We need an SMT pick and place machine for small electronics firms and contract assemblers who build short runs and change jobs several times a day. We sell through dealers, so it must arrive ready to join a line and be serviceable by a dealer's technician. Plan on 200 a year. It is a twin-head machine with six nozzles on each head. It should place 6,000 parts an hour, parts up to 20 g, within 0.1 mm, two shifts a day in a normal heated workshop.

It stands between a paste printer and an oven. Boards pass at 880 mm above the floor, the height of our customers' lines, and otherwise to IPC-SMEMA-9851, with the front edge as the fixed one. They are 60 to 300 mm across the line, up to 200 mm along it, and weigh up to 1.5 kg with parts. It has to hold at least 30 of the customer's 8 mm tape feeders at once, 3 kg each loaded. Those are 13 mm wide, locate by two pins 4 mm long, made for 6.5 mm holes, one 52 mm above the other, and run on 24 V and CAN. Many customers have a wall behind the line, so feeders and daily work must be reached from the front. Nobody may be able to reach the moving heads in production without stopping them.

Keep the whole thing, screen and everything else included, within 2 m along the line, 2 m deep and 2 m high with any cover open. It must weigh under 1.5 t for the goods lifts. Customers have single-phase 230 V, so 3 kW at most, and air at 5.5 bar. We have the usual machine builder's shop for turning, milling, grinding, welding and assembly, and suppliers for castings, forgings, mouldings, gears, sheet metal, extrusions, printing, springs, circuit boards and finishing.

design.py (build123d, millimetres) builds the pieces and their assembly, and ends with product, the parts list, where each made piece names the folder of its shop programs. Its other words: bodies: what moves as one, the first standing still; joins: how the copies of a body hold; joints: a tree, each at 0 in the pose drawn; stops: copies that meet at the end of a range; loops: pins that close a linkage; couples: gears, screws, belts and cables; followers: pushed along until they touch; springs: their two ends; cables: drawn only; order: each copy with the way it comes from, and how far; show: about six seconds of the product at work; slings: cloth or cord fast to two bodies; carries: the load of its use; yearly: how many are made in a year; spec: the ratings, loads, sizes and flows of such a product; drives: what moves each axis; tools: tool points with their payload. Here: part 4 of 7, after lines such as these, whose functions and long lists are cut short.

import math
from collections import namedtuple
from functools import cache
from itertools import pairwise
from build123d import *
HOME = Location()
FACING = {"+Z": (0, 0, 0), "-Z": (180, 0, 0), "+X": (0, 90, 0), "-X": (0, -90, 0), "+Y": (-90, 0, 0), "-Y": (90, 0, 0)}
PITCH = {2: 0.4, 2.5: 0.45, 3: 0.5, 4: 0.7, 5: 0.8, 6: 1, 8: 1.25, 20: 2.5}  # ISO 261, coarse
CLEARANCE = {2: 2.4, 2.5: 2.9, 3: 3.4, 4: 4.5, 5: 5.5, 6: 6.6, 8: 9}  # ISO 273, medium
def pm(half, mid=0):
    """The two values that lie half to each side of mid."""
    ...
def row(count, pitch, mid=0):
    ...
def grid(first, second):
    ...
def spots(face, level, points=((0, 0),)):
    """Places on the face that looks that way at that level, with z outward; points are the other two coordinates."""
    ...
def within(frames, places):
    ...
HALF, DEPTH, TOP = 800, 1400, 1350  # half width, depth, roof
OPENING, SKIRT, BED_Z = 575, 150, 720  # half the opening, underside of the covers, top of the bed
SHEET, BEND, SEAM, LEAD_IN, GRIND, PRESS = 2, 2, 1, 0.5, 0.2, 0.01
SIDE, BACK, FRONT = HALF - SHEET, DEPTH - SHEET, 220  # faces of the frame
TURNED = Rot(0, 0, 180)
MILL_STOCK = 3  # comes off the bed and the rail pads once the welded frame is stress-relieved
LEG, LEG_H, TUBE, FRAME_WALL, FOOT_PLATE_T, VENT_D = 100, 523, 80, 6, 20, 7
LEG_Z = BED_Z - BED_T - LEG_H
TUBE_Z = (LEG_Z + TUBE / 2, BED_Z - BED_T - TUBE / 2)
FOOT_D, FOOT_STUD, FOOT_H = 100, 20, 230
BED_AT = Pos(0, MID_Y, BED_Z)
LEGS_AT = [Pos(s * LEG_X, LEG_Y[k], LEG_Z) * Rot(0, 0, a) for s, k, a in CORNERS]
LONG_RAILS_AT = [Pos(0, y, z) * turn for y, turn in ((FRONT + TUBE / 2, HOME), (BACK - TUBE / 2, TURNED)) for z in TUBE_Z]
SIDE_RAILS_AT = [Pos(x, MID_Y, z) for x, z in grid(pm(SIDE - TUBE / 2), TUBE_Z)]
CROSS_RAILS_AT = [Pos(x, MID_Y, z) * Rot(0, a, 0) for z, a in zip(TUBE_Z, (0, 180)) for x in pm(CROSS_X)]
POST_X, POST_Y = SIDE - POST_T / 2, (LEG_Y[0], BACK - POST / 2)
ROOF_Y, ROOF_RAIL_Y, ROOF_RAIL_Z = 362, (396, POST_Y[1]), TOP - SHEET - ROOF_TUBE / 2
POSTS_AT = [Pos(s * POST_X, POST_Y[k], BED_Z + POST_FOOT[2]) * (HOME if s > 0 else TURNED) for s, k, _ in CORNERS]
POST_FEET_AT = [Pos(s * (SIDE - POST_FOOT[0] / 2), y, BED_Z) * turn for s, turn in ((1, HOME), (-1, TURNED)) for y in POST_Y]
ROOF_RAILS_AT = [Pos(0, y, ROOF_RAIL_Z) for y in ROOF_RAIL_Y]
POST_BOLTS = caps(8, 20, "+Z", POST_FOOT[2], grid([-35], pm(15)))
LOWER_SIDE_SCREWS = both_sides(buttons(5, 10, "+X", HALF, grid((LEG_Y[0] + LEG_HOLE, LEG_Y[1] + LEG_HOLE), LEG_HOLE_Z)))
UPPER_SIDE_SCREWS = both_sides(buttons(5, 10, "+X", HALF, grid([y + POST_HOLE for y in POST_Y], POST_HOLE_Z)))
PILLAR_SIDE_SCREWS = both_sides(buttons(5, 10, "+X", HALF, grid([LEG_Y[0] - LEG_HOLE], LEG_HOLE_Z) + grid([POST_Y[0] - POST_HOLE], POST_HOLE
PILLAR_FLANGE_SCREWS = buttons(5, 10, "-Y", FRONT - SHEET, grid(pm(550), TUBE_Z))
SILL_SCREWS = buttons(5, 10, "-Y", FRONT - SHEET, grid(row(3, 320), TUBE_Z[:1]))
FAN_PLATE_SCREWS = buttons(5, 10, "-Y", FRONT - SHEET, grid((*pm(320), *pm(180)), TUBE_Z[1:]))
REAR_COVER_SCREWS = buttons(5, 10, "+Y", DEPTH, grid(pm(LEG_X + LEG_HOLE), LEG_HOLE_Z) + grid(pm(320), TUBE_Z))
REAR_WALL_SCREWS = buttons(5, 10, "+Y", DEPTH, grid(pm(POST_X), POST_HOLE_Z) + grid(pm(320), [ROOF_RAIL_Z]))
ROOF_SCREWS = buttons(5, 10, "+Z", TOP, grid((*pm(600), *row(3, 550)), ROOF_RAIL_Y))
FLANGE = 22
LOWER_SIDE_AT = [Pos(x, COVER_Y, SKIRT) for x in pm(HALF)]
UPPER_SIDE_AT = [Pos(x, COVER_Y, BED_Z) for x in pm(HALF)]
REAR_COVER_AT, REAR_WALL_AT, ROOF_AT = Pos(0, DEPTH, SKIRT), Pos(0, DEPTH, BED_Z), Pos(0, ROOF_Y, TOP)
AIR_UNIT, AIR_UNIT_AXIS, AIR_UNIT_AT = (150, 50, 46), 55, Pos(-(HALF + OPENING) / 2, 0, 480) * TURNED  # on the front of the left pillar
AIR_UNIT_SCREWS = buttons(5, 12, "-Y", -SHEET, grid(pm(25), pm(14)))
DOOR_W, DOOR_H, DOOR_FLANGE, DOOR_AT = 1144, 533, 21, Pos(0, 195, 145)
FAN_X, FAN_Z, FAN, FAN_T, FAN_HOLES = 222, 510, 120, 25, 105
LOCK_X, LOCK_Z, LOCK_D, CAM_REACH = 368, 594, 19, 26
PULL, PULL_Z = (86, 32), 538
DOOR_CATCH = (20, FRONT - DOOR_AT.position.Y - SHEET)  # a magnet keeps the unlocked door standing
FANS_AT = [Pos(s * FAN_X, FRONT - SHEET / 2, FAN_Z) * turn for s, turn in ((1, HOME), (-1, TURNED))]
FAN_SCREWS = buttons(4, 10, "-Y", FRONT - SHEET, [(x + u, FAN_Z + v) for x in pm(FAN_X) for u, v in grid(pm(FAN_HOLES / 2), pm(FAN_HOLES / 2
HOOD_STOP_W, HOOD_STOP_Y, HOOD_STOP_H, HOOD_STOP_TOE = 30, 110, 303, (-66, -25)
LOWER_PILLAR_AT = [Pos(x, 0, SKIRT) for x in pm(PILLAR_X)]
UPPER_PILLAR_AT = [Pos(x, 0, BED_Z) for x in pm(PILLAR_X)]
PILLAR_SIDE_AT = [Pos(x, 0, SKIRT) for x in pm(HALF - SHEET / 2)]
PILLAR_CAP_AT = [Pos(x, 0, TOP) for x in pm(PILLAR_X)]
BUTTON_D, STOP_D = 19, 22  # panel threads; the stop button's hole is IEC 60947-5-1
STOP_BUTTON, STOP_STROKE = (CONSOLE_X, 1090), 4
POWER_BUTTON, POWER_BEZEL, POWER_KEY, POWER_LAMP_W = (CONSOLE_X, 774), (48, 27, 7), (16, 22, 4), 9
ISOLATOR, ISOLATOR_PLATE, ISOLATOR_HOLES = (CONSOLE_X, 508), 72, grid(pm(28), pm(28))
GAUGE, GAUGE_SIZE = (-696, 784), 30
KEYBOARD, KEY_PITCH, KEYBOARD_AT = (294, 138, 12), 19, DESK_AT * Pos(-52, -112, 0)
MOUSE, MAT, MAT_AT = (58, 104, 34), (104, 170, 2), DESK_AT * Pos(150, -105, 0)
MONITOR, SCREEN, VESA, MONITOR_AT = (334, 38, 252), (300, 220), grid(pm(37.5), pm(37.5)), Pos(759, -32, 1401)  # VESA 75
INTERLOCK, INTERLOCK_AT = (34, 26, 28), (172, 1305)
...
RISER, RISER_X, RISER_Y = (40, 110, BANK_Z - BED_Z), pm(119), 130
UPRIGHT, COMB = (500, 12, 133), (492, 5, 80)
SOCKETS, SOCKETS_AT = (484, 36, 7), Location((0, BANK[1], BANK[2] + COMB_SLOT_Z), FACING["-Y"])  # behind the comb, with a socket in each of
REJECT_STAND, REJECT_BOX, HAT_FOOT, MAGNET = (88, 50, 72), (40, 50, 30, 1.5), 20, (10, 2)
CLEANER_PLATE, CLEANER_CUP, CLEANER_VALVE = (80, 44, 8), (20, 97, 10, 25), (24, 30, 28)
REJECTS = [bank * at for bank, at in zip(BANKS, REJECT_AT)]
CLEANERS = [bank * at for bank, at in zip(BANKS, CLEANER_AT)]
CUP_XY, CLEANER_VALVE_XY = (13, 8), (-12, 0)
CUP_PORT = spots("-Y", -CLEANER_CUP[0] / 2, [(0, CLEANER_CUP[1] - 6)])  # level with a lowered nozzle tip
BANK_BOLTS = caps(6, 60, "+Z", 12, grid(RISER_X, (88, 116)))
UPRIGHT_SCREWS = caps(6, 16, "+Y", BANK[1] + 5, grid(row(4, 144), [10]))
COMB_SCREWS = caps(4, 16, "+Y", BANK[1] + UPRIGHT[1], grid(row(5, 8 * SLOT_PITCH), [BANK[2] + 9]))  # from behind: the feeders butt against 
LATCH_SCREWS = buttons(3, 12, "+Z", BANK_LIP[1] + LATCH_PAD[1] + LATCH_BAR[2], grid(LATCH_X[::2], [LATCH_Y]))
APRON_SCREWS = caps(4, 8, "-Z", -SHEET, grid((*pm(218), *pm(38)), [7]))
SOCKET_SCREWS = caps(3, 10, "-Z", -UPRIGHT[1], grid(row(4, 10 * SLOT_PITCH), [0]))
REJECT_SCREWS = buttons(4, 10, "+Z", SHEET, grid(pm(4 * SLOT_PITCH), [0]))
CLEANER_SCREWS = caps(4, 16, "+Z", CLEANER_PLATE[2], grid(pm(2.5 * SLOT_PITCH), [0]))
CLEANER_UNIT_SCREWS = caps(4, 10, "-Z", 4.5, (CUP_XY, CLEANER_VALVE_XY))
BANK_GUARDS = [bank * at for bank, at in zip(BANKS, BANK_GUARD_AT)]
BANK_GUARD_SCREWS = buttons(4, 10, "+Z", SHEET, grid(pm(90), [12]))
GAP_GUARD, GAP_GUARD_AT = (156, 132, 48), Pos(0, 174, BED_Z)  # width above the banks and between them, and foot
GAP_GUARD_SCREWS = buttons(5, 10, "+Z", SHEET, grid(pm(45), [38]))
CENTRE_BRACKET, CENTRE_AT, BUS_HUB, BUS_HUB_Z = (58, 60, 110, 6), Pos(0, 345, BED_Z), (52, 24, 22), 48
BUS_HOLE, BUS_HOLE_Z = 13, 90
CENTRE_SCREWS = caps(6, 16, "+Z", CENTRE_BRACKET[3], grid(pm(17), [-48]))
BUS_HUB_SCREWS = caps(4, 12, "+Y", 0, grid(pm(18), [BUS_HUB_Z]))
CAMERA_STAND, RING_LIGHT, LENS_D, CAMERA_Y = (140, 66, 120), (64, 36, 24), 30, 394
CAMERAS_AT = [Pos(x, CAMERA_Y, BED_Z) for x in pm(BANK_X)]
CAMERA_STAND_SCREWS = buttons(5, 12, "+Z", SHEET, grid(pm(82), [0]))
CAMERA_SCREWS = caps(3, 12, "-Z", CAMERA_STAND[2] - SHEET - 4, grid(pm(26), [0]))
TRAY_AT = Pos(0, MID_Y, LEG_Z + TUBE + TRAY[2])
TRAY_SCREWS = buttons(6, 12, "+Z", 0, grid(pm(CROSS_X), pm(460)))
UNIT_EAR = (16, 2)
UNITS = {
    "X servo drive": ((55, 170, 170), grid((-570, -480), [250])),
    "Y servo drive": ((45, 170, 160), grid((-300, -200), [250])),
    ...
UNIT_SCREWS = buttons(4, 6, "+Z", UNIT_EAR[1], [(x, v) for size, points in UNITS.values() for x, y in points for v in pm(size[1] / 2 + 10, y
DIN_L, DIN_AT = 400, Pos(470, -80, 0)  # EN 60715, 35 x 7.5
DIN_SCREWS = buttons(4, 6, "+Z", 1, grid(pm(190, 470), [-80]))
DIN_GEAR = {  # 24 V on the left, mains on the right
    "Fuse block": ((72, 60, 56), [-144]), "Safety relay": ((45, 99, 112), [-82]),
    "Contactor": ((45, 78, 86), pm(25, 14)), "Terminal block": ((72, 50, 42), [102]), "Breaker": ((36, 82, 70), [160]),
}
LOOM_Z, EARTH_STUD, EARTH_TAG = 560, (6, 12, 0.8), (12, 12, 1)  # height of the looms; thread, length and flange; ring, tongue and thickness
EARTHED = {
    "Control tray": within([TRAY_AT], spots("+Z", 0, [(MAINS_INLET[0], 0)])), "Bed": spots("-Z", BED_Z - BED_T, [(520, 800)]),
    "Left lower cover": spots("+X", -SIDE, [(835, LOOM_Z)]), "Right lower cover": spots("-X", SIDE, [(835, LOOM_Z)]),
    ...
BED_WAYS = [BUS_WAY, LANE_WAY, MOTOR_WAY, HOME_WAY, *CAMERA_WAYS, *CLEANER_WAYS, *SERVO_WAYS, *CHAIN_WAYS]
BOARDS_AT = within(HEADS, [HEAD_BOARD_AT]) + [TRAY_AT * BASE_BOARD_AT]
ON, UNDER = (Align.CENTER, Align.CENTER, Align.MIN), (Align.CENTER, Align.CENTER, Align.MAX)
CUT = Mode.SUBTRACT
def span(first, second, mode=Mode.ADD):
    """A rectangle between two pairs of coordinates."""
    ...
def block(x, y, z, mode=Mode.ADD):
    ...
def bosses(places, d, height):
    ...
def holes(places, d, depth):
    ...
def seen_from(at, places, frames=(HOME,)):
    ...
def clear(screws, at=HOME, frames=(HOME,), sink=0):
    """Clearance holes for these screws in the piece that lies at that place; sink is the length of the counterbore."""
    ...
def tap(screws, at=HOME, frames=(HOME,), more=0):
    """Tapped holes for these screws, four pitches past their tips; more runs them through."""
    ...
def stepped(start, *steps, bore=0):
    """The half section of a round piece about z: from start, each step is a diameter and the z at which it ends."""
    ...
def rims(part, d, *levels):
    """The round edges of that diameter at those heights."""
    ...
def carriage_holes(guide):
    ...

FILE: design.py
def strut_eye(z):
    with Locations(Location((0, 0, z), FACING["+X"])):
        Cylinder(8, STRUT_EYE - 0.2)
        Cylinder(4.03, STRUT_EYE, mode=CUT)


def make_strut_tube():
    with BuildPart() as tube:
        revolve(stepped(5, (8, 20), (15, STRUT_TUBE)))
        strut_eye(0)
        revolve(stepped(24, (12.1, STRUT_TUBE - 8), (6.1, STRUT_TUBE)), mode=CUT)
    return tube.part


def make_strut_rod():
    with BuildPart() as rod:
        revolve(stepped(STRUT_TUBE - 16, (12, STRUT_TUBE - 8), (6, STRUT_LINE.length - 5)))
        strut_eye(STRUT_LINE.length)
    return rod.part


def make_cam_lock():
    depth = FRONT - DOOR_AT.position.Y
    with BuildPart() as lock:
        revolve(stepped(-depth - 8, (6, -depth), (LOCK_D, 0), (LOCK_D + 5, 4)))
        chamfer(rims(lock, LOCK_D + 5, 4), 2)
        block(pm(1), pm(4), (-8, 4), CUT)
    return lock.part


def make_lock_cam():
    with BuildPart() as cam:
        with BuildSketch():
            with Locations((CAM_REACH / 2, 0)):
                SlotCenterToCenter(CAM_REACH, 18)
            Circle(3.05, mode=CUT)
        extrude(amount=SHEET)
    return cam.part


def make_door_pull():
    width, height = PULL
    with BuildPart() as pull:
        Box(width, height, 2, align=ON)
        Box(width - 6.2, height - 6.2, 14, align=UNDER)
        block(pm(width / 2 - 2.6), pm(5), (-SHEET - 1.5, -SHEET))  # barbs
        block(pm(width / 2 - 4.5), pm(height / 2 - 4.5), (-12.5, 2), CUT)
    return pull.part


def make_fan():
    with BuildPart() as fan:
        with BuildSketch():
            RectangleRounded(FAN, FAN, 6)
            Circle(FAN / 2 - 2, mode=CUT)
            Circle(22)
            with PolarLocations(39, 7):
                Rectangle(44, 12, rotation=20)
        extrude(amount=FAN_T)
        holes(spots("-Z", 0, grid(pm(FAN_HOLES / 2), pm(FAN_HOLES / 2))), FAN_SCREWS.d, FAN_T)
    return fan.part


def make_push_button():
    with BuildPart() as button:
        revolve(stepped(-32, (BUTTON_D - 3, -18), (BUTTON_D, 0), (BUTTON_D + 3, 2), (BUTTON_D - 4, 3.5)))
        chamfer(rims(button, BUTTON_D + 3, 2), 1)
    return button.part


def make_power_button():
    with BuildPart() as button:
        revolve(stepped(-48, (STOP_D - 2, -16), (STOP_D, 0)))
        with BuildSketch():
            RectangleRounded(*POWER_BEZEL[:2], 4)
        extrude(amount=POWER_BEZEL[2])
    return button.part


def make_power_key(width):
    with BuildPart() as key:
        with BuildSketch():
            RectangleRounded(width, POWER_KEY[1], 2)
        extrude(amount=POWER_KEY[2])
    return key.part


def make_light_curtain():
    with BuildPart() as curtain:
        with Locations((0, 0, -SHEET)):
            Box(*CURTAIN, align=UNDER)
        Box(CURTAIN_SLOT[0] - SEAM, CURTAIN_SLOT[1] - SEAM, SHEET, align=UNDER)
        tap(CURTAIN_SCREWS)
    return curtain.part


def make_panel_socket(d, mouth):
    """A round socket or key switch with an oblong mouth."""
    with BuildPart() as socket:
        revolve(stepped(-26, (d, 0), (d + 3, 4)))
        block(pm(mouth[0] / 2), pm(mouth[1] / 2), (-6, 4), CUT)
    return socket.part


def make_stop_button():
    with BuildPart() as button:
        revolve(stepped(-48, (STOP_D - 2, -16), (STOP_D, 0), (29, 10)))
        holes(spots("+Z", 10), 16.1, 16 + STOP_STROKE)
    return button.part


def make_stop_mushroom():
    with BuildPart() as mushroom:
        revolve(stepped(-6, (16, 18), (40, 32)))
        fillet(rims(mushroom, 40, 32), 8)
    return mushroom.part


def make_isolator_plate():
    with BuildPart() as plate:
        with BuildSketch():
            RectangleRounded(ISOLATOR_PLATE, ISOLATOR_PLATE, 4)
            Circle(4.05, mode=CUT)
        extrude(amount=5)
        holes(spots("+Z", 5, ISOLATOR_HOLES), CLEARANCE[4], 5)
    return plate.part


def make_isolator_knob():
    with BuildPart() as knob:
        revolve(stepped(-20, (8, 5), (58, 17)))
        with PolarLocations(33, 6):
            Cylinder(7, 17, align=ON, mode=CUT)
        with BuildSketch(Plane.XY.offset(17)):
            SlotOverall(56, 14, rotation=90)
        extrude(amount=16)
    return knob.part


def make_isolator():
    with BuildPart() as switch:
        Box(66, 66, 12, align=UNDER)
        Box(50, 50, 62, align=UNDER)
        holes(spots("+Z", 0), 8.1, 20)
        holes(spots("+Z", 0, ISOLATOR_HOLES), 4, 12)
    return switch.part


def make_pressure_display():
    with BuildPart() as gauge:
        Box(GAUGE_SIZE, GAUGE_SIZE, 28, align=UNDER)
        Box(GAUGE_SIZE + 5, GAUGE_SIZE + 5, 8, align=ON)
        block(pm(12), (-4, 12), (7, 8), CUT)
        bosses(spots("+Z", 8, grid(row(3, 9), [-11])), 5, 1)
    return gauge.part


def make_display_clip():
    with BuildPart() as clip:
        Box(GAUGE_SIZE + 8, GAUGE_SIZE + 8, 10, align=UNDER)
        Box(GAUGE_SIZE, GAUGE_SIZE, 10, align=UNDER, mode=CUT)
    return clip.part


def make_small_box(size):
    with BuildPart() as switch:
        with BuildSketch():
            RectangleRounded(*size[:2], 5)
        extrude(amount=size[2])
        clear(SWITCH_SCREWS, sink=size[2])
    return switch.part


def make_interlock():
    with BuildPart() as switch:
        add(make_small_box(INTERLOCK))
        holes(seen_from(INTERLOCKS_AT[0], [PLUNGER_AT]), PLUNGER[0] + 0.1, PLUNGER[1] + PLUNGER_STROKE)
    return switch.part


def make_switch_magnet():
    with BuildPart() as magnet:
        with BuildSketch():
            RectangleRounded(*ACTUATOR[:2], 5)
        extrude(amount=ACTUATOR[2])
        tap(ACTUATOR_SCREWS)
    return magnet.part


def make_monitor():
    with BuildPart() as monitor:
        with BuildSketch(Plane.XZ):
            RectangleRounded(MONITOR[0], MONITOR[2], 10)
        extrude(amount=MONITOR[1])
        chamfer(monitor.faces().sort_by(Axis.Y)[-1].edges(), 8)
        block(pm(SCREEN[0] / 2), (-MONITOR[1], 3 - MONITOR[1]), pm(SCREEN[1] / 2), CUT)
        holes(spots("+Y", 0, VESA), 4, 9)
    return monitor.part


def make_screen():
    with BuildPart() as screen:
        Box(SCREEN[0] - 3, 2, SCREEN[1] - 3)
    return screen.part


def make_keyboard():
    keys = [(x, y) for x, y in grid(row(15, KEY_PITCH), row(6, KEY_PITCH + 1)) if y > -2 * KEY_PITCH or abs(x) > 2.5 * KEY_PITCH]
    with BuildPart() as keyboard:
        with BuildSketch():
            RectangleRounded(*KEYBOARD[:2], 6)
        extrude(amount=KEYBOARD[2])
        with BuildSketch(Plane.XY.offset(KEYBOARD[2])):
            with Locations(*keys):
                Rectangle(KEY_PITCH - 4, KEY_PITCH - 4)
            with Locations((0, keys[0][1])):
                Rectangle(5 * KEY_PITCH - 4, KEY_PITCH - 4)
        extrude(amount=5)
    return keyboard.part


def make_mouse():
    width, length, height = MOUSE
    with BuildPart() as mouse:
        for rise, size in ((0, 0.94), (0.3, 1), (0.7, 0.82), (0.93, 0.48), (1, 0.2)):
            with BuildSketch(Plane.XY.offset(rise * height)):
                Ellipse(size * width / 2, size * length / 2)
        loft()
    return mouse.part


def make_mouse_mat():
    with BuildPart() as mat:
        with BuildSketch():
            RectangleRounded(*MAT[:2], 10)
        extrude(amount=MAT[2])
    return mat.part


# ---------------------------------------------------------------- bought pieces: controls


def make_control_unit(name):
    """A cased unit on two ears, with cooling slots and a row of plug sockets on top."""
    width, depth, height = UNITS[name][0]
    with BuildPart() as unit:
        Box(width, depth, height, align=ON)
        Box(width, depth + 2 * UNIT_EAR[0], UNIT_EAR[1], align=ON)
        holes(spots("+Z", UNIT_EAR[1], grid([0], pm(depth / 2 + 10))), CLEARANCE[4], UNIT_EAR[1])
        with Locations(*spots("+Z", height, grid([0], row(3, depth / 3)))):
            Box(width / 2, 14, 6, align=ON)
        with GridLocations(width, depth / 8, 2, 6):
            block(pm(1), pm(2), (height / 4, 3 * height / 4), CUT)
    return unit.part


def make_air_unit():
    """Shut-off, filter with regulator, and dump valve in a row on two wall brackets."""
    length, depth, height = AIR_UNIT
    with BuildPart() as unit:
        block(pm(length / 2), pm(depth / 2, AIR_UNIT_AXIS), pm(height / 2))
        for x in pm(length / 6):
            block(pm(6, x), (0, AIR_UNIT_AXIS), pm(height / 2))
        bosses(spots("+Z", height / 2, grid(row(3, length / 3), [AIR_UNIT_AXIS])), 30, 32)  # two knobs and the coil
        for d, drop in ((38, 85), (8, 100)):  # bowl and drain
            bosses(spots("-Z", -height / 2, [(0, AIR_UNIT_AXIS)]), d, drop)
        tap(AIR_UNIT_SCREWS)
    return unit.part


def make_earth_tag():
    ring, tongue, t = EARTH_TAG
    with BuildPart() as tag:
        with BuildSketch():
            Circle(ring / 2)
            span((0, tongue + 3), pm(3))
            Circle(EARTH_STUD[0] / 2 + 0.2, mode=CUT)
        extrude(amount=t)
    return tag.part


def make_din_rail():
    with BuildPart() as rail:
        with BuildSketch(Plane.YZ):
            span(pm(13.5), (0, 7.5))
            span(pm(17.5), (6.5, 7.5))
            span(pm(12.5), (1, 7.5), CUT)
        extrude(amount=DIN_L / 2, both=True)
        clear(DIN_SCREWS, DIN_AT)
    return rail.part


def make_din_gear(name):
    width, depth, height = DIN_GEAR[name][0]
    with BuildPart() as gear:
        with BuildSketch(Plane.YZ):
            span(pm(depth / 2), (4, 0.7 * height))
            span(pm(22.5), (4, height))
            span(pm(17.5), (6.5, 7.5), CUT)
            Polygon((-18.5, 4), (18.5, 4), (16.9, 6), (16.9, 7), (-16.9, 7), (-16.9, 6), align=None, mode=CUT)  # its two barbs
        extrude(amount=width / 2, both=True)
    return gear.part


# ---------------------------------------------------------------- parts list: what each piece is, and where its copies lie

AT, PIECES = {}, {}
S235, DC01, AL, AL_SHEET, STAINLESS = "mild steel S235", "steel DC01", "aluminium 6061-T6", "aluminium 5052-H32", "stainless steel 304"
WHITE, DARK, BLACK, ANODISED, BRIGHT = "#eceef0 paint", "#3b3e45 paint", "black paint", "black anodised", "aluminium"


def made(name, places, material, finish, *threads, **more):
    AT[name] = places
    PIECES[name] = {"folder": name.lower().replace(" ", "_"), "material": material, "finish": finish, **({"threads": list(threads)} if threads else {}), **more}


def bought(name, places, what, material=None, finish=None, grams=None, *threads, **more):
    AT[name] = places
    entry = {"bought": what, "material": material, "finish": finish, "grams": grams, "threads": list(threads), **more}
    PIECES[name] = {key: value for key, value in entry.items() if value}


def screwed(name, screws, frames=(HOME,)):
    bought(name, within(frames, screws.places), f"{screws.standard} M{screws.d}x{screws.length}")


def thread(male, d, z0, z1, pitch=None):
    return {"male": male, "d": d, "pitch": pitch or PITCH[d], "from": [0, 0, z0], "to": [0, 0, z1]}


def tapped(places, d, end, start=0):
    return [{"male": False, "d": d, "pitch": PITCH[d], "from": list((p * Pos(0, 0, -start)).position), "to": list((p * Pos(0, 0, -end)).position)} for p in places]


def along(places, z, turn=HOME):
    return within(places, [Pos(0, 0, z) * turn])


def dowelled(name, dowels, frames):
    bought(name, along(within(frames, dowels), -DOWEL[1] / 2), f"ISO2338 {DOWEL[0]}x{DOWEL[1]}")


def buffers(name, places, size, grams):
    bought(name, places, f"urethane buffer {size[0]} x {size[1]}, 90 Shore A, with M6 stud", "TPU", "black rubber", grams, thread(True, BUFFER_STUD[0], 0, -BUFFER_STUD[1]))


def placed(name, piece):
    return [place * piece for place in AT[name]]


FLIP, QUARTER = Rot(180, 0, 0), Rot(0, 0, 90)

# Frame
made("Bed", [BED_AT], S235, BLACK)
made("Frame leg", LEGS_AT, S235, BLACK)
made("Foot plate", LEGS_AT, S235, BLACK)
made("Long rail", LONG_RAILS_AT, S235, BLACK)
made("Side rail", SIDE_RAILS_AT, S235, BLACK)
made("Cross rail", CROSS_RAILS_AT, S235, BLACK)
made("X bearer", [Pos(0, y, BED_Z + MILL_STOCK + BEARER[2] / 2) for y in X_RAIL_Y], S235, BLACK)
made("Rail pad", [Pos(0, y, X_RAIL_Z) for y in X_RAIL_Y], S235, BLACK)
bought("Levelling foot", along(LEGS_AT, -LEG_Z), "machine levelling foot M20x190, base 100, 15 kN", "steel", "black steel", 1500, thread(True, FOOT_STUD, 38, FOOT_H))
bought("Foot nut", along(LEGS_AT, -FOOT_PLATE_T, FLIP), "ISO4032 M20")
made("Post", POSTS_AT, S235, DARK)
made("Post foot", POST_FEET_AT, S235, DARK)
made("Roof side rail", [Pos(x, sum(POST_Y) / 2, ROOF_RAIL_Z) for x in pm(POST_X)], S235, DARK)
made("Roof rail", ROOF_RAILS_AT, S235, DARK)
screwed("Post bolt", POST_BOLTS, POST_FEET_AT)

# X and Y axes
X_GUIDE, LEG_GUIDE, Y_GUIDE, Z_GUIDE = (f"profile rail and carriage {size}, standard, {length} long" for size, length in (("20", X_RAIL_L), ("15", LEG_RAIL_L), ("15", Y_RAIL_L), ("miniature 9", Z_RAIL_L)))
GROUND = ("bearing steel", "ground steel")
bought("X rail", AT["Rail pad"], X_GUIDE, *GROUND, 3400)
bought("X carriage", within(BRIDGES, spots("+Z", X_RAIL_Z, X_BLOCKS)), X_GUIDE, *GROUND, 300, *tapped(carriage_holes(GUIDE_20), 5, GUIDE_20.deep))
screwed("X rail screw", X_RAIL_SCREWS)
bought("Leg rail", [Pos(LEG_RAIL_X, LEG_RAIL_Y, BED_Z)], LEG_GUIDE, *GROUND, 1800)
bought("Leg carriage", within(BRIDGES, [Pos(PROP_X, LEG_RAIL_Y, BED_Z)]), LEG_GUIDE, *GROUND, 180, *tapped(carriage_holes(GUIDE_15), 4, GUIDE_15.deep))
screwed("Leg rail screw", LEG_RAIL_SCREWS)


def feed_parts(axis, feed, drives, nuts, watts, grams, turn=HOME):
    """The bought parts of a ball screw drive; turn brings the coupling's screws round to their key holes."""
    unit = f"ground ball screw and nut {feed.d} x {feed.lead}, thread {feed.thread} long"
    servo = f"AC servo motor {watts} W 220 V 3000 rpm, {feed.motor.frame} flange, with 17 bit encoder"
    pair = f"angular contact ball bearing {feed.fixed.bore} x {feed.fixed.outer} x {feed.fixed.width}, sealed, matched"
    tail = "BEARING 6002" if feed.tail == B6002 else "BEARING 6000"
    end, rings = pair_end(feed), within(drives, [Pos(0, 0, -k * feed.fixed.width) for k in (1, 2)])
    bought(f"{axis} ball screw", drives, unit, *GROUND, grams[0], thread(True, feed.d, 0, feed.thread, feed.lead), thread(True, feed.fixed.bore, end - 14, end + 2, 1))
    bought(f"{axis} ball nut", nuts, unit, *GROUND, grams[1], thread(False, feed.d, -NUT_FLANGE, feed.housing, feed.lead))
    bought(f"{axis} fixed inner ring", rings, pair, *GROUND, 9)
    bought(f"{axis} fixed outer ring", rings, pair, *GROUND, 18)
    bought(f"{axis} tail inner ring", along(drives, feed.thread), tail)
    bought(f"{axis} tail outer ring", along(drives, feed.thread), tail)
    bought(f"{axis} lock nut", along(drives, end, FLIP), f"bearing lock nut M{feed.fixed.bore}x1", "steel", "black steel", 14, thread(False, feed.fixed.bore, 0, LOCK_NUT_T, 1))
    bought(f"{axis} coupling", along(drives, end - 17, turn), f"disc coupling with clamp hubs, bores {feed.end} and {feed.motor.shaft}", "aluminium", BRIGHT, grams[2])
    bought(f"{axis} servo", along(drives, motor_face(feed)), servo, "steel", BLACK, grams[3])
    bought(f"{axis} servo shaft", along(drives, motor_face(feed)), servo, "steel", "ground steel", grams[4])


feed_parts("X", X_FEED, X_DRIVES, X_NUTS, 750, (1600, 380, 130, 2260, 340))
feed_parts("Y", Y_FEED, Y_DRIVES, Y_NUTS, 400, (1250, 220, 80, 1190, 160), Rot(0, 0, -90))
screwed("X nut screw", X_NUT_SCREWS, X_NUTS)
screwed("X cap screw", X_CAP_SCREWS, X_DRIVES)
screwed("X motor screw", X_MOTOR_SCREWS, X_DRIVES)
made("X bearing block", X_DRIVES, AL, ANODISED)
made("X bearing cap", along(X_DRIVES, pair_end(X_FEED)), "steel C45", "blackened steel")
made("X tail block", along(X_DRIVES, X_TAIL_Z), AL, ANODISED)
made("X motor plate", along(X_DRIVES, motor_face(X_FEED)), AL, ANODISED)
made("X nut housing", X_NUTS, AL, ANODISED)
screwed("X block bolt", X_STAND_BOLTS, X_DRIVES)
screwed("X flange screw", X_FLANGE_SCREWS, X_DRIVES)
dowelled("X block dowel", X_STAND_DOWELS, X_DRIVES)
buffers("X buffer", within(X_DRIVES, spots("+Z", SHOULDER, [(0, X_BUFFER_Y)]) + spots("-Z", X_TAIL_Z, [(0, X_BUFFER_Y)])), X_BUFFER, 24)
made("Saddle", within(BRIDGES, [SADDLE_AT]), AL, ANODISED)
buffers("Bridge buffer", [saddle * at for saddle, at in zip(AT["Saddle"], BRIDGE_BUFFERS_AT)], X_BUFFER, 24)
screwed("Saddle screw", SADDLE_SCREWS, BRIDGES)
screwed("X housing screw", X_HOUSING_SCREWS, [bridge * at for bridge, at in zip(BRIDGES, X_HOUSINGS_AT)])
made("Pedestal", within(BRIDGES, [PEDESTAL_AT]), AL, ANODISED)
screwed("Pedestal bolt", PEDESTAL_BOLTS, BRIDGES)
dowelled("Pedestal dowel", PEDESTAL_DOWELS, BRIDGES)
made("Leg shoe", within(BRIDGES, [SHOE_AT]), AL, ANODISED)
made("Beam leg", within(BRIDGES, [PROP_AT]), AL, ANODISED)
screwed("Shoe screw", SHOE_SCREWS, AT["Leg shoe"])
screwed("Beam leg screw", PROP_SCREWS, AT["Leg shoe"])
made("Y beam", within(BRIDGES, [BEAM_AT]), AL, ANODISED)
dowelled("Beam dowel", BEAM_DOWELS, BRIDGES)
screwed("Beam screw", BEAM_SCREWS, BRIDGES)
screwed("Leg top screw", LEG_TOP_SCREWS, BRIDGES)
bought("Y rail", along(within(BRIDGES, spots("+X", BEAM_SIDE[1], grid([Y_RAIL_MID], pm(Y_RAIL_Z, BEAM_Z)))), 0, QUARTER), Y_GUIDE, *GROUND, 1120)
bought("Y carriage", along(within(HEADS, spots("+X", BEAM_SIDE[1] - HEAD_X, grid(Y_BLOCK_Y, pm(Y_RAIL_Z)))), 0, QUARTER), Y_GUIDE, *GROUND, 180, *tapped(carriage_holes(GUIDE_15), 4, GUIDE_15.deep))
screwed("Y rail screw", Y_RAIL_SCREWS, BRIDGES)
screwed("Y nut screw", Y_NUT_SCREWS, Y_NUTS)
screwed("Y cap screw", Y_CAP_SCREWS, Y_DRIVES)
screwed("Y motor screw", Y_MOTOR_SCREWS, Y_DRIVES)
made("Y bearing plate", Y_DRIVES, AL, BRIGHT)
made("Y bearing cap", along(Y_DRIVES, pair_end(Y_FEED)), "steel C45", "blackened steel")
made("Y tail plate", along(Y_DRIVES, Y_TAIL_Z), AL, BRIGHT)
made("Y motor mount", along(Y_DRIVES, motor_face(Y_FEED)), AL, ANODISED)
made("Y nut housing", Y_NUTS, AL, ANODISED)
screwed("Y tail screw", Y_TAIL_SCREWS, Y_DRIVES)
screwed("Y mount screw", Y_MOUNT_SCREWS, Y_DRIVES)
made("Stop post", within(Y_DRIVES, spots("+Z", SHOULDER, [(STOP_POST_X, 0)]) + spots("-Z", Y_TAIL_Z, [(STOP_POST_X, 0)])), AL, ANODISED)
buffers("Y buffer", along(AT["Stop post"], STOP_POST_L), Y_BUFFER, 14)
screwed("Front post screw", FRONT_POST_SCREW, Y_DRIVES)
screwed("Rear post screw", REAR_POST_SCREW, Y_DRIVES)
made("Beam cap", AT["Y tail plate"], "PETG", "#e4e8ee plastic")
screwed("Beam cap screw", BEAM_CAP_SCREWS, Y_DRIVES)
bought("Home sensor", within(BRIDGES, Y_HOMES_AT), "factor 1 inductive proximity sensor 6.5 x 35, 2 mm range on all metals, 24 V 0.3 W", "stainless steel", "stainless steel", 6)
screwed("Home sensor screw", HOME_GRUB, within(BRIDGES, HOME_GRUBS_AT))
made("Sensor flag", [*within(X_NUTS, [X_FLAG_AT]), WIDTH_BLOCKS_AT[0] * WIDTH_FLAG_AT], "galvanised steel DX51D", "zinc steel")
screwed("Flag screw", FLAG_SCREWS, AT["Sensor flag"])
bought("Travel sensor", TRAVEL_SENSORS_AT, "inductive proximity sensor 18 x 18 x 36, 5 mm range on steel, 24 V 0.3 W", "PBT-GF30", "black plastic", 30)
screwed("Travel sensor screw", TRAVEL_SENSOR_SCREWS, TRAVEL_SENSORS_AT)
bought("X cable chain", X_CHAINS_AT, "cable drag chain 18 x 44, R90, with end brackets", "PA6", "black plastic", 560, flexible=True)
bought("Y cable chain", within(BRIDGES, [Y_CHAIN_AT]), "cable drag chain 18 x 44, R75, with end brackets", "PA6", "black plastic", 570, flexible=True)
made("X chain plate", within(BRIDGES, [X_CHAIN_PLATE_AT]), S235, BLACK)
screwed("X chain plate screw", X_CHAIN_PLATE_SCREWS, BRIDGES)
screwed("X chain screw", X_CHAIN_SCREWS, X_CHAINS_AT)
screwed("Y chain screw", Y_CHAIN_SCREWS, AT["Y cable chain"])

# Heads
NOZZLES_AT, Z_DRIVES_AT = within(HEADS, STATIONS), within(HEADS, Z_DRIVES)
Z_MOTOR = "closed-loop stepper motor NEMA 11, 28 x 62 with encoder, 0.12 N m, 24 V 1 A"
R_MOTOR = "hollow-shaft closed-loop stepper motor NEMA 8, 20 x 38, 0.03 N m, 24 V 0.6 A, with sealed rotary air joint"
Z_IDLER, NOZZLE = "GT2 idler pulley 16 teeth with ball bearing and M3 stud", "SMT vacuum nozzle with keyed shank and sprung tip, 4.5 cushion"
made("Carriage plate", HEADS, AL, ANODISED)
screwed("Carriage screw", CARRIAGE_SCREWS, HEADS)
screwed("Y housing screw", Y_HOUSING_SCREWS, HEADS)
made("Head plate", HEADS, AL, ANODISED)
bought("Head dowel", within(HEADS, HEAD_DOWELS), f"ISO2338 {HEAD_DOWEL_D}x16")
screwed("Head screw", HEAD_SCREWS, HEADS)
made("Guide block", HEADS, AL, ANODISED)
screwed("Guide block screw", GUIDE_BLOCK_SCREWS, HEADS)
bought("Guide block dowel", within(HEADS, GUIDE_DOWELS), f"ISO2338 {HEAD_DOWEL_D}x16")
bought("Spindle bush", along(NOZZLES_AT, PLATE_Z[0]), "dry-running bronze bush with graphite, 8 x 12 x 30", "bronze", "bronze", 15)
bought("Z rail", along(within(NOZZLES_AT, spots("-Y", PLATE_Y[0], [(0, Z_RAIL_MID)])), 0, QUARTER), Z_GUIDE, *GROUND, 35)
bought("Z carriage", along(within(NOZZLES_AT, spots("-Y", PLATE_Y[0], [(0, Z_BLOCK_Z)])), 0, QUARTER), Z_GUIDE, *GROUND, 16, *tapped(carriage_holes(GUIDE_9), 3, GUIDE_9.deep))
screwed("Z rail screw", Z_RAIL_SCREWS, NOZZLES_AT)

bought("Z motor", along(Z_DRIVES_AT, PLATE_Y[0] - PLATE_Y[1]), Z_MOTOR, "steel", BLACK, 200, *tapped(spots("+Z", 0, NEMA_11.holes), NEMA_11.screw, 4))
bought("Z motor shaft", AT["Z motor"], Z_MOTOR, "steel", "ground steel", 11)
screwed("Z motor screw", Z_MOTOR_SCREWS, Z_DRIVES_AT)
bought("Z pulley", within(Z_DRIVES_AT, [Z_PULLEY_AT]), "GT2 pulley with one set screw, 16 teeth, bore 5", "aluminium", BRIGHT, 3.3, *tapped(spots("+Y", 6.5, [(0, 7.5)]), 3, 4))
screwed("Z pulley set screw", Z_PULLEY_GRUB, AT["Z pulley"])
bought("Z idler", within(Z_DRIVES_AT, [Z_IDLER_AT]), Z_IDLER, "aluminium", BRIGHT, 3)
bought("Z idler stud", AT["Z idler"], Z_IDLER, "steel", "zinc steel", 2, thread(True, 3, -10, -18))
bought("Z idler nut", along(AT["Z idler"], Z_BELT_Y - PLATE_Y[1], FLIP), "ISO10511 M3")
bought("Z belt", along(AT["Z idler"], 0, QUARTER), "timing belt round-tooth 2 mm, 6 wide, endless, 208 long, 104 teeth", "rubber", "black rubber", 1.5, flexible=True)
made("Slider", NOZZLES_AT, AL, BRIGHT)
screwed("Slider screw", SLIDER_SCREWS, NOZZLES_AT)
made("Belt clamp", within(NOZZLES_AT, [Pos(TAIL_X[1], SLIDER_Y[0], CLAMP_Z[0])]), STAINLESS, "stainless steel")
screwed("Clamp screw", CLAMP_SCREW, NOZZLES_AT)
bought("R motor", along(NOZZLES_AT, SHELF_Z[1], FLIP * QUARTER), R_MOTOR, "steel", "#c4d0e6 paint", 72, *tapped(spots("+Z", 0, NEMA_8.holes), NEMA_8.screw, 4))
bought("R motor shaft", AT["R motor"], R_MOTOR, "steel", "ground steel", 8)
bought("Air joint", along(NOZZLES_AT, SHELF_Z[1] + NEMA_8.length), R_MOTOR, "brass", "nickel", 9)
screwed("R motor screw", R_MOTOR_SCREWS, NOZZLES_AT)
made("Spindle", AT["Spindle bush"], STAINLESS, "chrome", thread(False, HOLDER_STUD[0], 0, HOLDER_STUD[1] + 2))
made("Return spring", along(NOZZLES_AT, SPRING_SEAT_Z), "spring steel", "steel")
made("Nozzle holder", along(NOZZLES_AT, NOZZLE_Z), "brass C360", "#1e1e20 blackened brass", thread(True, HOLDER_STUD[0], HOLDER_L + 1.6, HOLDER_L + HOLDER_STUD[1]))
bought("Ball plunger", within(AT["Nozzle holder"], spots("-Y", -NOZZLE_SHANK[0] / 2, [(0, BALL_Z)])), "ball plunger set screw M3 x 5, 4.5 N", "steel", "black steel", 0.2, thread(True, 3, 0, 5))
bought("Key pin", within(AT["Nozzle holder"], spots("+X", -KEY_PIN[1] / 2, [KEY_PIN_AT])), "ISO2338 2x8")
bought("Nozzle", AT["Nozzle holder"], NOZZLE, "steel", "black steel", 6)
bought("Nozzle tip", AT["Nozzle holder"], NOZZLE, "steel", "black steel", 0.6)
made("Head cheek", within(HEADS, [Pos(x, 0, CHEEK_Z[0]) for x in CHEEK_X]), AL, BRIGHT)
screwed("Cheek screw", CHEEK_SCREWS, HEADS)
made("Manifold", within(HEADS, [MANIFOLD_AT]), AL, BRIGHT)
screwed("Manifold screw", MANIFOLD_SCREWS, HEADS)
bought("Manifold inlet", within(AT["Manifold"], spots("-X", -MANIFOLD[0] / 2, [(0, MANIFOLD[2] / 2)])), "push-in fitting M8, tube 6, with sealing ring", "brass", "nickel", 8, thread(True, 8, 0, -6))
bought("Manifold plug", within(AT["Manifold"], spots("+X", MANIFOLD[0] / 2, [(0, MANIFOLD[2] / 2)])), "screw plug M8 with sealing ring", "brass", "nickel", 4, thread(True, 8, 0, -6))
bought("Nozzle valve", within(NOZZLES_AT, [MANIFOLD_AT * Pos(0, 0, MANIFOLD[2])]), "twin solenoid valve for vacuum and release, 24 V 2 x 1 W, with gasket", "PBT-GF30", "black plastic", 26)
screwed("Valve screw", VALVE_SCREW, NOZZLES_AT)
bought("Ejector", within(NOZZLES_AT, [MANIFOLD_AT * Pos(0, PORT_Y, 0)]), "in-line vacuum ejector M5, -85 kPa at 0.5 MPa", "aluminium", "nickel", 9, thread(True, 5, 0, 4.5))
bought("Release nipple", within(NOZZLES_AT, [MANIFOLD_AT * Pos(0, -PORT_Y, 0) * FLIP]), "barbed throttle fitting M3 for tube 3, orifice 0.3, with sealing ring", "brass", "nickel", 0.6, thread(True, 3, 0, -3.5))
made("Tie bar", within(HEADS, [Pos(0, CHEEK_Y[0], TIE_BAR_Z)]), AL_SHEET, ANODISED)
screwed("Tie bar screw", TIE_BAR_SCREWS, HEADS)
bought("Vacuum sensor bank", within(HEADS, [Pos(0, CHEEK_Y[0], FILTER_Z)]), "six-way vacuum sensor and filter block, 24 V 1 W", "PC", "#8fa3c8 plastic", 60, *tapped(seen_from(Pos(0, CHEEK_Y[0], FILTER_Z), FILTER_SCREWS.places), 3, 10, TIE_BAR[1]))
screwed("Sensor bank screw", FILTER_SCREWS, HEADS)
made("Head cover", along(HEADS, COVER_TOP), AL_SHEET, "#24272d paint")
screwed("Head cover screw", HEAD_COVER_SCREWS, HEADS)
bought("Mark camera", within(HEADS, [MARK_CAMERA_AT]), "mark camera with lens and ring light, GigE, 24 V 3 W", "aluminium", BRIGHT, 70)
screwed("Mark camera screw", MARK_CAMERA_SCREWS, HEADS)
made("Chain arm", within(HEADS, [CHAIN_ARM_AT]), STAINLESS, "stainless steel")
screwed("Chain arm screw", CHAIN_ARM_SCREWS, HEADS)
bought("Chain nut", along(within(AT["Y cable chain"], Y_CHAIN_SCREWS.places[2:]), -CHAIN_WALL - SHEET, FLIP), "ISO4032 M4")
bought("Head junction", within(HEADS, JUNCTION_AT), "power junction with keyed sockets, 24 V 16 A", "PA6", "black plastic", 35)
screwed("Head junction screw", SWITCH_SCREWS, AT["Head junction"])
bought("Head driver", within(HEADS, DRIVERS_AT), "six-axis closed-loop stepper driver 24 V, 6 x 1.2 A, EtherCAT, with safe torque off and I/O port", "aluminium", ANODISED, 190)
screwed("Head driver screw", DRIVER_SCREWS, AT["Head driver"])
made("Valve board", along(BOARDS_AT, STANDOFF_L), "FR4", "green plastic")
bought("Board standoff", within(BOARDS_AT, spots("+Z", 0, BOARD_HOLES)), "hexagon standoff M3 x 8, male-female", "brass", "brass", 1.5, thread(True, 3, 0, -6), thread(False, 3, STANDOFF_L, STANDOFF_L - 6))
screwed("Board screw", BOARD_SCREWS, AT["Valve board"])

# Conveyor
LANE_MOTOR = "stepper motor NEMA 23, 56 x 56, shaft 8 with flat, 1.2 N m, 24 V 2.8 A"
WIDTH_MOTOR, SECOND_SCREW = "stepper motor NEMA 23, 1.2 N m, 24 V 2.8 A, with lead screw Tr10x2 and nut", "lead screw Tr10x2 with turned ends and nut"
IDLER, LIFTER, STOP_CYLINDER = "belt idler pulley 12 with ball bearing and M4 stud", "guided air cylinder 20 x 15, 0.5 MPa", "air stopper cylinder 10 x 10, spring return, 0.5 MPa"
LANE_FACES = (("+Y", LANE_Y), ("-Y", LANE_Y + LANE_W))
made("Front conveyor rail", [FRONT_RAIL_AT], AL, BRIGHT)
made("Rear conveyor rail", [REAR_RAIL_AT], AL, ANODISED)
made("Conveyor back", [BACK_AT], AL, ANODISED)
screwed("Conveyor bolt", LANE_BOLTS)
made("Belt strip", within(LANE_SIDES, [Pos(x, STRIP[1] / 2, STRIP_Z) for x in STAGE_X[::2]]), STAINLESS, "stainless steel")
made("Middle strip", within(LANE_SIDES, [Pos(0, STRIP[1] / 2, STRIP_Z)]), STAINLESS, "stainless steel")
screwed("Strip screw", STRIP_SCREWS, LANE_SIDES)
made("Clamp lip", within(LANE_SIDES, [Pos(x, 0, RAIL_TOP) for x in WORK_X]), STAINLESS, "stainless steel")
screwed("Lip screw", LIP_SCREWS, LANE_SIDES)
made("Clamp blade", within(LANE_SIDES, [Pos(x, BLADE_SPACER[1], BLADE_TOP) for x in WORK_X]), STAINLESS, "stainless steel")
made("Blade spacer", within(LANE_SIDES, BLADE_POSTS), "brass C360", "brass")
bought("Blade screw", AT["Blade spacer"], "shoulder screw 6 x 5, M5", "steel", "black steel", 5, thread(True, 5, 0, -9))
made("Belt pulley", [p for face in LANE_FACES for p in spots(*face, DRIVE_XZ)], "brass C360", "brass")
bought("Pulley inner ring", along(AT["Belt pulley"], -B6801.width), "BEARING 6801")
bought("Pulley outer ring", AT["Pulley inner ring"], "BEARING 6801")
bought("Pulley circlip", along(AT["Pulley inner ring"], 0, FLIP), "circlip DIN 471 for shaft 12", "spring steel", "black steel", 0.5, flexible=True)
bought("Belt idler", [p for face in LANE_FACES for p in spots(*face, IDLER_XZ)], IDLER, "steel", "zinc steel", 3)
bought("Belt idler stud", AT["Belt idler"], IDLER, "steel", "zinc steel", 2, thread(True, 4, 0, -10))
BELT_LINES = pm((LANE_W - EDGE_BELT[0]) / 2 - 0.1, LANE_Y + LANE_W / 2)  # the elastic belts are fitted with 4 % of stretch
bought("Edge belt", [p * turn for y in BELT_LINES for p, turn in zip(spots("-Y", y, DRIVE_XZ[::2]), (HOME, Rot(0, 180, 0)))], "antistatic elastic flat belt 3 x 1, endless, 1345 long", "TPU", "#1d5c46 plastic", 5, flexible=True)
bought("Middle belt", [p for y in BELT_LINES for p in spots("-Y", y, DRIVE_XZ[1:2])], "antistatic elastic flat belt 3 x 1, endless, 550 long", "TPU", "#1d5c46 plastic", 2, flexible=True)
made("Hex shaft", spots("+Y", HEX_Y[0], DRIVE_XZ), "stainless steel 303", "stainless steel")
bought("Hex coupling", spots("+Y", HEX_Y[1] - 11, DRIVE_XZ), "beam coupling with clamp hubs, bores 8 with flat and hexagon 8", "aluminium", BRIGHT, 13)
bought("Belt motor", LANE_MOTORS[:3], LANE_MOTOR, "steel", BLACK, 670)
bought("Belt motor shaft", LANE_MOTORS[:3], LANE_MOTOR, "steel", "ground steel", 26)
bought("Width motor", LANE_MOTORS[3:], WIDTH_MOTOR, "steel", BLACK, 670)
screwed("Conveyor motor screw", LANE_MOTOR_SCREWS, LANE_MOTORS)
bought("Left lead screw", spots("+Y", LANE_Y, LEAD_XZ[:1]), WIDTH_MOTOR, "stainless steel", "stainless steel", 260)
bought("Right lead screw", spots("+Y", LANE_Y, LEAD_XZ[1:]), SECOND_SCREW, "stainless steel", "stainless steel", 240)
bought("Left lead nut", spots("+Y", WIDTH_BLOCK_Y, LEAD_XZ[:1]), WIDTH_MOTOR, "bronze", "bronze", 70)
bought("Right lead nut", spots("+Y", WIDTH_BLOCK_Y, LEAD_XZ[1:]), SECOND_SCREW, "bronze", "bronze", 70)
bought("Lead screw bush", spots("-Y", LANE_Y, LEAD_XZ) + spots("+Y", BACK_Y, LEAD_XZ[1:]), "sintered bronze bush 8 x 12 x 12", "sintered bronze", "bronze", 5)
bought("Link pulley", along(spots("+Y", LINK_Y, LEAD_XZ), 0, TURNED), "GT2 pulley with one set screw, 30 teeth, bore 10", "aluminium", BRIGHT, 9, *tapped(spots("+Y", 10.9, [(0, 7.5)]), 3, 5.9))
screwed("Link set screw", LINK_GRUBS)
bought("Link belt", spots("+Y", LINK_Y, LEAD_XZ[:1]), "timing belt round-tooth 2 mm, 6 wide, endless, 2620 long, 1310 teeth", "rubber", "black rubber", 19, flexible=True)
made("Link tensioner", spots("-Y", BACK_Y, [(TENSIONER_X, TENSIONER_Z)]), AL, BRIGHT)
screwed("Tensioner screw", TENSIONER_SCREW)
bought("Guide rod", spots("+Y", LANE_Y, ROD_XZ), "hardened and ground shaft 12 x 390, ends tapped M6", *GROUND, 340, thread(False, 6, 0, 17), thread(False, 6, BACK_Y - LANE_Y, BACK_Y - LANE_Y - 17))
screwed("Rod screw", ROD_SCREWS)
bought("Rod bush", spots("+Y", WIDTH_BLOCK_Y, ROD_XZ), "linear ball bush LM12UU, 12 x 21 x 30", *GROUND, 42)
bought("Rod sleeve", spots("+Y", LANE_Y, ROD_XZ) + spots("-Y", BACK_Y, ROD_XZ), "urethane stop sleeve 12 x 28 x 30", "TPU", "black rubber", 18)
made("Width block", WIDTH_BLOCKS_AT, AL, ANODISED)
screwed("Width block screw", WIDTH_BLOCK_SCREWS, WIDTH_BLOCKS_AT)
bought("Lift cylinder", LIFTS_AT, LIFTER, "aluminium", BRIGHT, 450)
bought("Lift piston", within(LIFTS_AT, [TABLE_AT]), LIFTER, "steel", "zinc steel", 300, *tapped(spots("+Z", 0, TABLE_HOLES), 5, 9))
screwed("Lift screw", LIFT_SCREWS, LIFTS_AT)
made("Support table", AT["Lift piston"], AL, ANODISED)
screwed("Table screw", TABLE_SCREWS, LIFTS_AT)
bought("Support pin", within(AT["Support table"], spots("+Z", TABLE[2], PIN_XY)), "board support pin 8 x 72 with M5 stud", "stainless steel", "stainless steel", 22, thread(True, 5, 0, -7.5))
bought("Stop cylinder", STOPPERS_AT, STOP_CYLINDER, "aluminium", BRIGHT, 38, *tapped(RAIL_UNIT_SCREWS.places, 3, 18, RAIL_T))
bought("Stop pin", within(STOPPERS_AT, [Pos(0, 16, STOPPER[2] / 2)]), STOP_CYLINDER, "stainless steel", "stainless steel", 12)
screwed("Stop cylinder screw", RAIL_UNIT_SCREWS, STOPPERS_AT)
bought("Board sensor", SENSORS_AT, "reflective optical sensor 24 V 0.5 W", "PBT-GF30", "black plastic", 12, *tapped(RAIL_UNIT_SCREWS.places, 3, 18, RAIL_T))
screwed("Board sensor screw", RAIL_UNIT_SCREWS, SENSORS_AT)

# Feeder banks and part cameras
made("Feeder base", BANKS, AL, BRIGHT)
made("Feeder riser", within(BANKS, [Pos(x, RISER_Y, 0) for x in RISER_X]), AL, ANODISED)
screwed("Bank bolt", BANK_BOLTS, BANKS)
made("Feeder upright", within(BANKS, [Pos(0, BANK[1], 0)]), AL, ANODISED)
screwed("Upright screw", UPRIGHT_SCREWS, BANKS)
made("Feeder comb", along(AT["Feeder upright"], BANK[2]), STAINLESS, "stainless steel")
screwed("Comb screw", COMB_SCREWS, BANKS)
made("Latch bar", within(BANKS, [Pos(0, LATCH_Y, BANK_LIP[1] + LATCH_PAD[1])]), STAINLESS, "stainless steel")
screwed("Latch bar screw", LATCH_SCREWS, BANKS)
made("Feeder apron", BANKS, DC01, "#1f2023 paint")
screwed("Apron screw", APRON_SCREWS, BANKS)
made("Bank guard", BANK_GUARDS, DC01, "#1f2023 paint")
screwed("Bank guard screw", BANK_GUARD_SCREWS, BANK_GUARDS)
made("Gap guard", [GAP_GUARD_AT], DC01, "#1f2023 paint")
screwed("Gap guard screw", GAP_GUARD_SCREWS, [GAP_GUARD_AT])
bought("Feeder socket strip", within(BANKS, [SOCKETS_AT]), f"feeder contact strip, {SLOTS} four-pole sockets, 24 V and CAN bus", "PBT-GF30", "black plastic", 230, *tapped(SOCKET_SCREWS.places, 3, UPRIGHT[1], UPRIGHT[1] - SOCKETS[2]))
screwed("Socket strip screw", SOCKET_SCREWS, AT["Feeder socket strip"])
made("Reject stand", REJECTS, STAINLESS, "stainless steel")
screwed("Reject stand screw", REJECT_SCREWS, REJECTS)
made("Box floor", within(REJECTS, spots("+Z", REJECT_STAND[2], grid(pm(REJECT_STAND[0] / 4), [0]))), "stainless steel 430", "stainless steel")
made("Reject box", along(AT["Box floor"], REJECT_BOX[3]), STAINLESS, "stainless steel")
bought("Box magnet", along(AT["Box floor"], -MAGNET[1]), "MAGNET 10x2")
made("Cleaner plate", CLEANERS, AL, BRIGHT)
screwed("Cleaner screw", CLEANER_SCREWS, CLEANERS)
made("Cleaner cup", within(CLEANERS, [Pos(*CUP_XY, CLEANER_PLATE[2])]), AL, BRIGHT)
bought("Cup fitting", within(AT["Cleaner cup"], CUP_PORT), "push-in fitting M5, tube 4", "brass", "nickel", 3, thread(True, 5, 0, -5))
bought("Cleaner valve", within(CLEANERS, [Pos(*CLEANER_VALVE_XY, CLEANER_PLATE[2])]), "blow-off solenoid valve 24 V 1 W with push-in ports", "PBT-GF30", "#33508f plastic", 40, thread(False, 4, 0, 9))
screwed("Cleaner unit screw", CLEANER_UNIT_SCREWS, CLEANERS)
made("Centre bracket", [CENTRE_AT], AL, BRIGHT)
screwed("Centre bracket screw", CENTRE_SCREWS, [CENTRE_AT])
bought("Bus hub", [CENTRE_AT * Pos(0, -CENTRE_BRACKET[3], BUS_HUB_Z)], "feeder bus junction box, M12, 24 V 4 A", "aluminium", BRIGHT, 60, *tapped(spots("+Y", 0, grid(pm(18), [0])), 4, 8))
bought("Cable bush", [CENTRE_AT * Location((0, 0, BUS_HOLE_Z), FACING["-Y"])], "rubber cable bush for a hole of 13", "rubber", "black rubber", 0.8)
screwed("Bus hub screw", BUS_HUB_SCREWS, [CENTRE_AT])
made("Camera stand", CAMERAS_AT, DC01, BLACK)
screwed("Camera stand screw", CAMERA_STAND_SCREWS, CAMERAS_AT)
bought("Part camera", along(CAMERAS_AT, CAMERA_STAND[2] - SHEET), "part camera with lens and flange, GigE, 24 V 3 W", "aluminium", ANODISED, 160)
bought("Ring light", along(CAMERAS_AT, CAMERA_STAND[2]), "LED ring light 64, red, 24 V 4 W", "aluminium", ANODISED, 90, *tapped(spots("-Z", 0, grid(pm(26), [0])), 3, 8))
screwed("Part camera screw", CAMERA_SCREWS, CAMERAS_AT)

# Controls
made("Control tray", [TRAY_AT], "galvanised steel DX51D", "zinc steel")
screwed("Control tray screw", TRAY_SCREWS, [TRAY_AT])
UNITS_AT = {name: within([TRAY_AT], spots("+Z", 0, points)) for name, (_, points) in UNITS.items()} | {name: [TRAY_AT * DIN_AT * Pos(x, 0, 0) for x in places] for name, (_, places) in DIN_GEAR.items()}
bought("X servo drive", UNITS_AT["X servo drive"], "servo drive 750 W, 230 V, 5.5 A, 17 A peak, EtherCAT, with safe torque off and safely limited speed", "aluminium", "black plastic", 1300)
bought("Y servo drive", UNITS_AT["Y servo drive"], "servo drive 400 W, 230 V, 2.8 A, 10 A peak, EtherCAT, with safe torque off and safely limited speed", "aluminium", "black plastic", 1000)
bought("Stepper drive", UNITS_AT["Stepper drive"], "four-axis stepper driver 24 V, 4 x 3 A, EtherCAT, with safe torque off and I/O port", "aluminium", "black plastic", 700)
bought("Computer", UNITS_AT["Computer"], "industrial computer with motion, image and I/O cards, 230 V 200 W", "steel", "grey paint", 8000)
bought("Logic supply", UNITS_AT["Logic supply"], "enclosed power supply 24 V 350 W with mounting ears", "aluminium", BRIGHT, 800)
bought("Stepper supply", UNITS_AT["Stepper supply"], "enclosed power supply 24 V 750 W with mounting ears", "aluminium", BRIGHT, 1600)
bought("Mains filter", UNITS_AT["Mains filter"], "mains filter 250 V 20 A", "steel", "zinc steel", 500)
bought("Air distributor", UNITS_AT["Air distributor"], "distributor block with push-in ports for tube 8, 6 and 4", "aluminium", BRIGHT, 240)
bought("Valve island", UNITS_AT["Valve island"], "valve island, four 5/2 solenoid valves 24 V 1 W, two with regulator", "aluminium", BRIGHT, 550)
screwed("Unit screw", UNIT_SCREWS, [TRAY_AT])
bought("DIN rail", [TRAY_AT * DIN_AT], "top-hat rail 35 x 7.5 x 400", "steel", "zinc steel", 130)
screwed("DIN rail screw", DIN_SCREWS, [TRAY_AT])
bought("Terminal block", UNITS_AT["Terminal block"], "rail terminal block, 12 double-deck ways with earth bar, finger-safe, 230 V 32 A", "PA6", "grey plastic", 160)
bought("Fuse block", UNITS_AT["Fuse block"], "rail fuse block, two feeds and 12 fused ways, 24 V 40 A", "PA6", "grey plastic", 180)
bought("Safety relay", UNITS_AT["Safety relay"], "configurable two-channel safety relay, monitored reset and contactor feedback, 24 V 4 W", "PA6", "yellow plastic", 320)
bought("Contactor", UNITS_AT["Contactor"], "contactor 25 A with mirror contact, coil 24 V 5 W", "PA6", "grey plastic", 480)
bought("Breaker", UNITS_AT["Breaker"], "two-pole circuit breaker C20, 230 V", "PA6", "white plastic", 230)
bought("Earth stud", [place for places in EARTHED.values() for place in places], "weld stud M6 x 12, ISO 13918", "steel", "steel", 2.5, thread(True, 6, EARTH_STUD[2], EARTH_STUD[1]))
bought("Earth tag", along(AT["Earth stud"], EARTH_STUD[2]), "earth ring terminal M6, toothed", "copper", "tin", 1.2)
bought("Earth nut", along(AT["Earth tag"], EARTH_TAG[2]), "ISO4032 M6")
bought("Bed grommet", spots("+Z", BED_Z, BED_WAYS), "rubber edge sleeve for a hole of 60", "rubber", "black rubber", 13)

# Covers
made("Left lower pillar", LOWER_PILLAR_AT[:1], DC01, WHITE)
made("Right lower pillar", LOWER_PILLAR_AT[1:], DC01, WHITE)
made("Left upper pillar", UPPER_PILLAR_AT[:1], DC01, WHITE)
made("Right upper pillar", UPPER_PILLAR_AT[1:], DC01, WHITE)
made("Pillar side", PILLAR_SIDE_AT, DC01, WHITE)
made("Left pillar cap", PILLAR_CAP_AT[:1], S235, WHITE)

made("Right pillar cap", PILLAR_CAP_AT[1:], S235, WHITE)
made("Left waist trim", UPPER_PILLAR_AT[:1], DC01, "#1c7d3c paint")
made("Right waist trim", UPPER_PILLAR_AT[1:], DC01, "#1c7d3c paint")
made("Hood stop", [Pos(x, HOOD_STOP_Y, TOP - FLANGE) for x in pm(OPENING - HOOD_STOP_W / 2)], DC01, WHITE)
bought("Hood bumper", within(AT["Hood stop"], [BUMPER_AT]), "push-in rubber bumper 16 x 5.5", "rubber", "black rubber", 1.4)
made("Strut post", spots("+X", -OPENING, [STRUT_FOOT]) + spots("-X", OPENING, [STRUT_FOOT]), S235, WHITE)
screwed("Pillar side screw", PILLAR_SIDE_SCREWS)
screwed("Pillar flange screw", PILLAR_FLANGE_SCREWS)
made("Left lower cover", LOWER_SIDE_AT[:1], DC01, WHITE)
made("Right lower cover", LOWER_SIDE_AT[1:], DC01, WHITE)
made("Left upper cover", UPPER_SIDE_AT[:1], DC01, WHITE, inside=DARK)
made("Right upper cover", UPPER_SIDE_AT[1:], DC01, WHITE, inside=DARK)
screwed("Lower cover screw", LOWER_SIDE_SCREWS)
screwed("Upper cover screw", UPPER_SIDE_SCREWS)
made("Rear cover", [REAR_COVER_AT], DC01, DARK)
screwed("Rear cover screw", REAR_COVER_SCREWS)
made("Rear wall", [REAR_WALL_AT], DC01, DARK)
screwed("Rear wall screw", REAR_WALL_SCREWS)
made("Roof", [ROOF_AT], DC01, WHITE)
screwed("Roof screw", ROOF_SCREWS)
made("Front door", [DOOR_AT], DC01, DARK)
made("Sill", [DOOR_AT], DC01, WHITE)
screwed("Sill screw", SILL_SCREWS)
made("Fan plate", FANS_AT, DC01, BLACK)
screwed("Fan plate screw", FAN_PLATE_SCREWS)
bought("Fan", spots("+Y", FRONT, grid((FAN_X, -FAN_X), [FAN_Z])), "fan 120 x 25, 24 V 4 W, with M4 inserts", "PBT-GF30", "black plastic", 150, *tapped(spots("-Z", 0, grid(pm(FAN_HOLES / 2), pm(FAN_HOLES / 2))), 4, FAN_T))
screwed("Fan screw", FAN_SCREWS)
CAM_LOCK = "cam lock 19 x 25 with spring clip, cam 35"
bought("Door lock", spots("-Y", DOOR_AT.position.Y, grid(pm(LOCK_X), [LOCK_Z])), CAM_LOCK, "zinc", "chrome", 45)
bought("Lock cam", [p * turn for p, turn in zip(spots("+Y", FRONT, grid(pm(LOCK_X), [LOCK_Z])), (HOME, TURNED))], CAM_LOCK, "steel", "zinc steel", 11)
bought("Door pull", spots("-Y", DOOR_AT.position.Y, grid(pm(LOCK_X), [PULL_Z])), "snap-in recessed pull 86 x 32", "ABS", "black plastic", 12)
bought("Door catch", spots("-Y", FRONT, [(0, TUBE_Z[1])]), f"pot magnet {DOOR_CATCH[0]} x {DOOR_CATCH[1]:.0f} with M5 stud, 30 N", "steel", "zinc steel", 50, thread(True, 5, 0, -8))
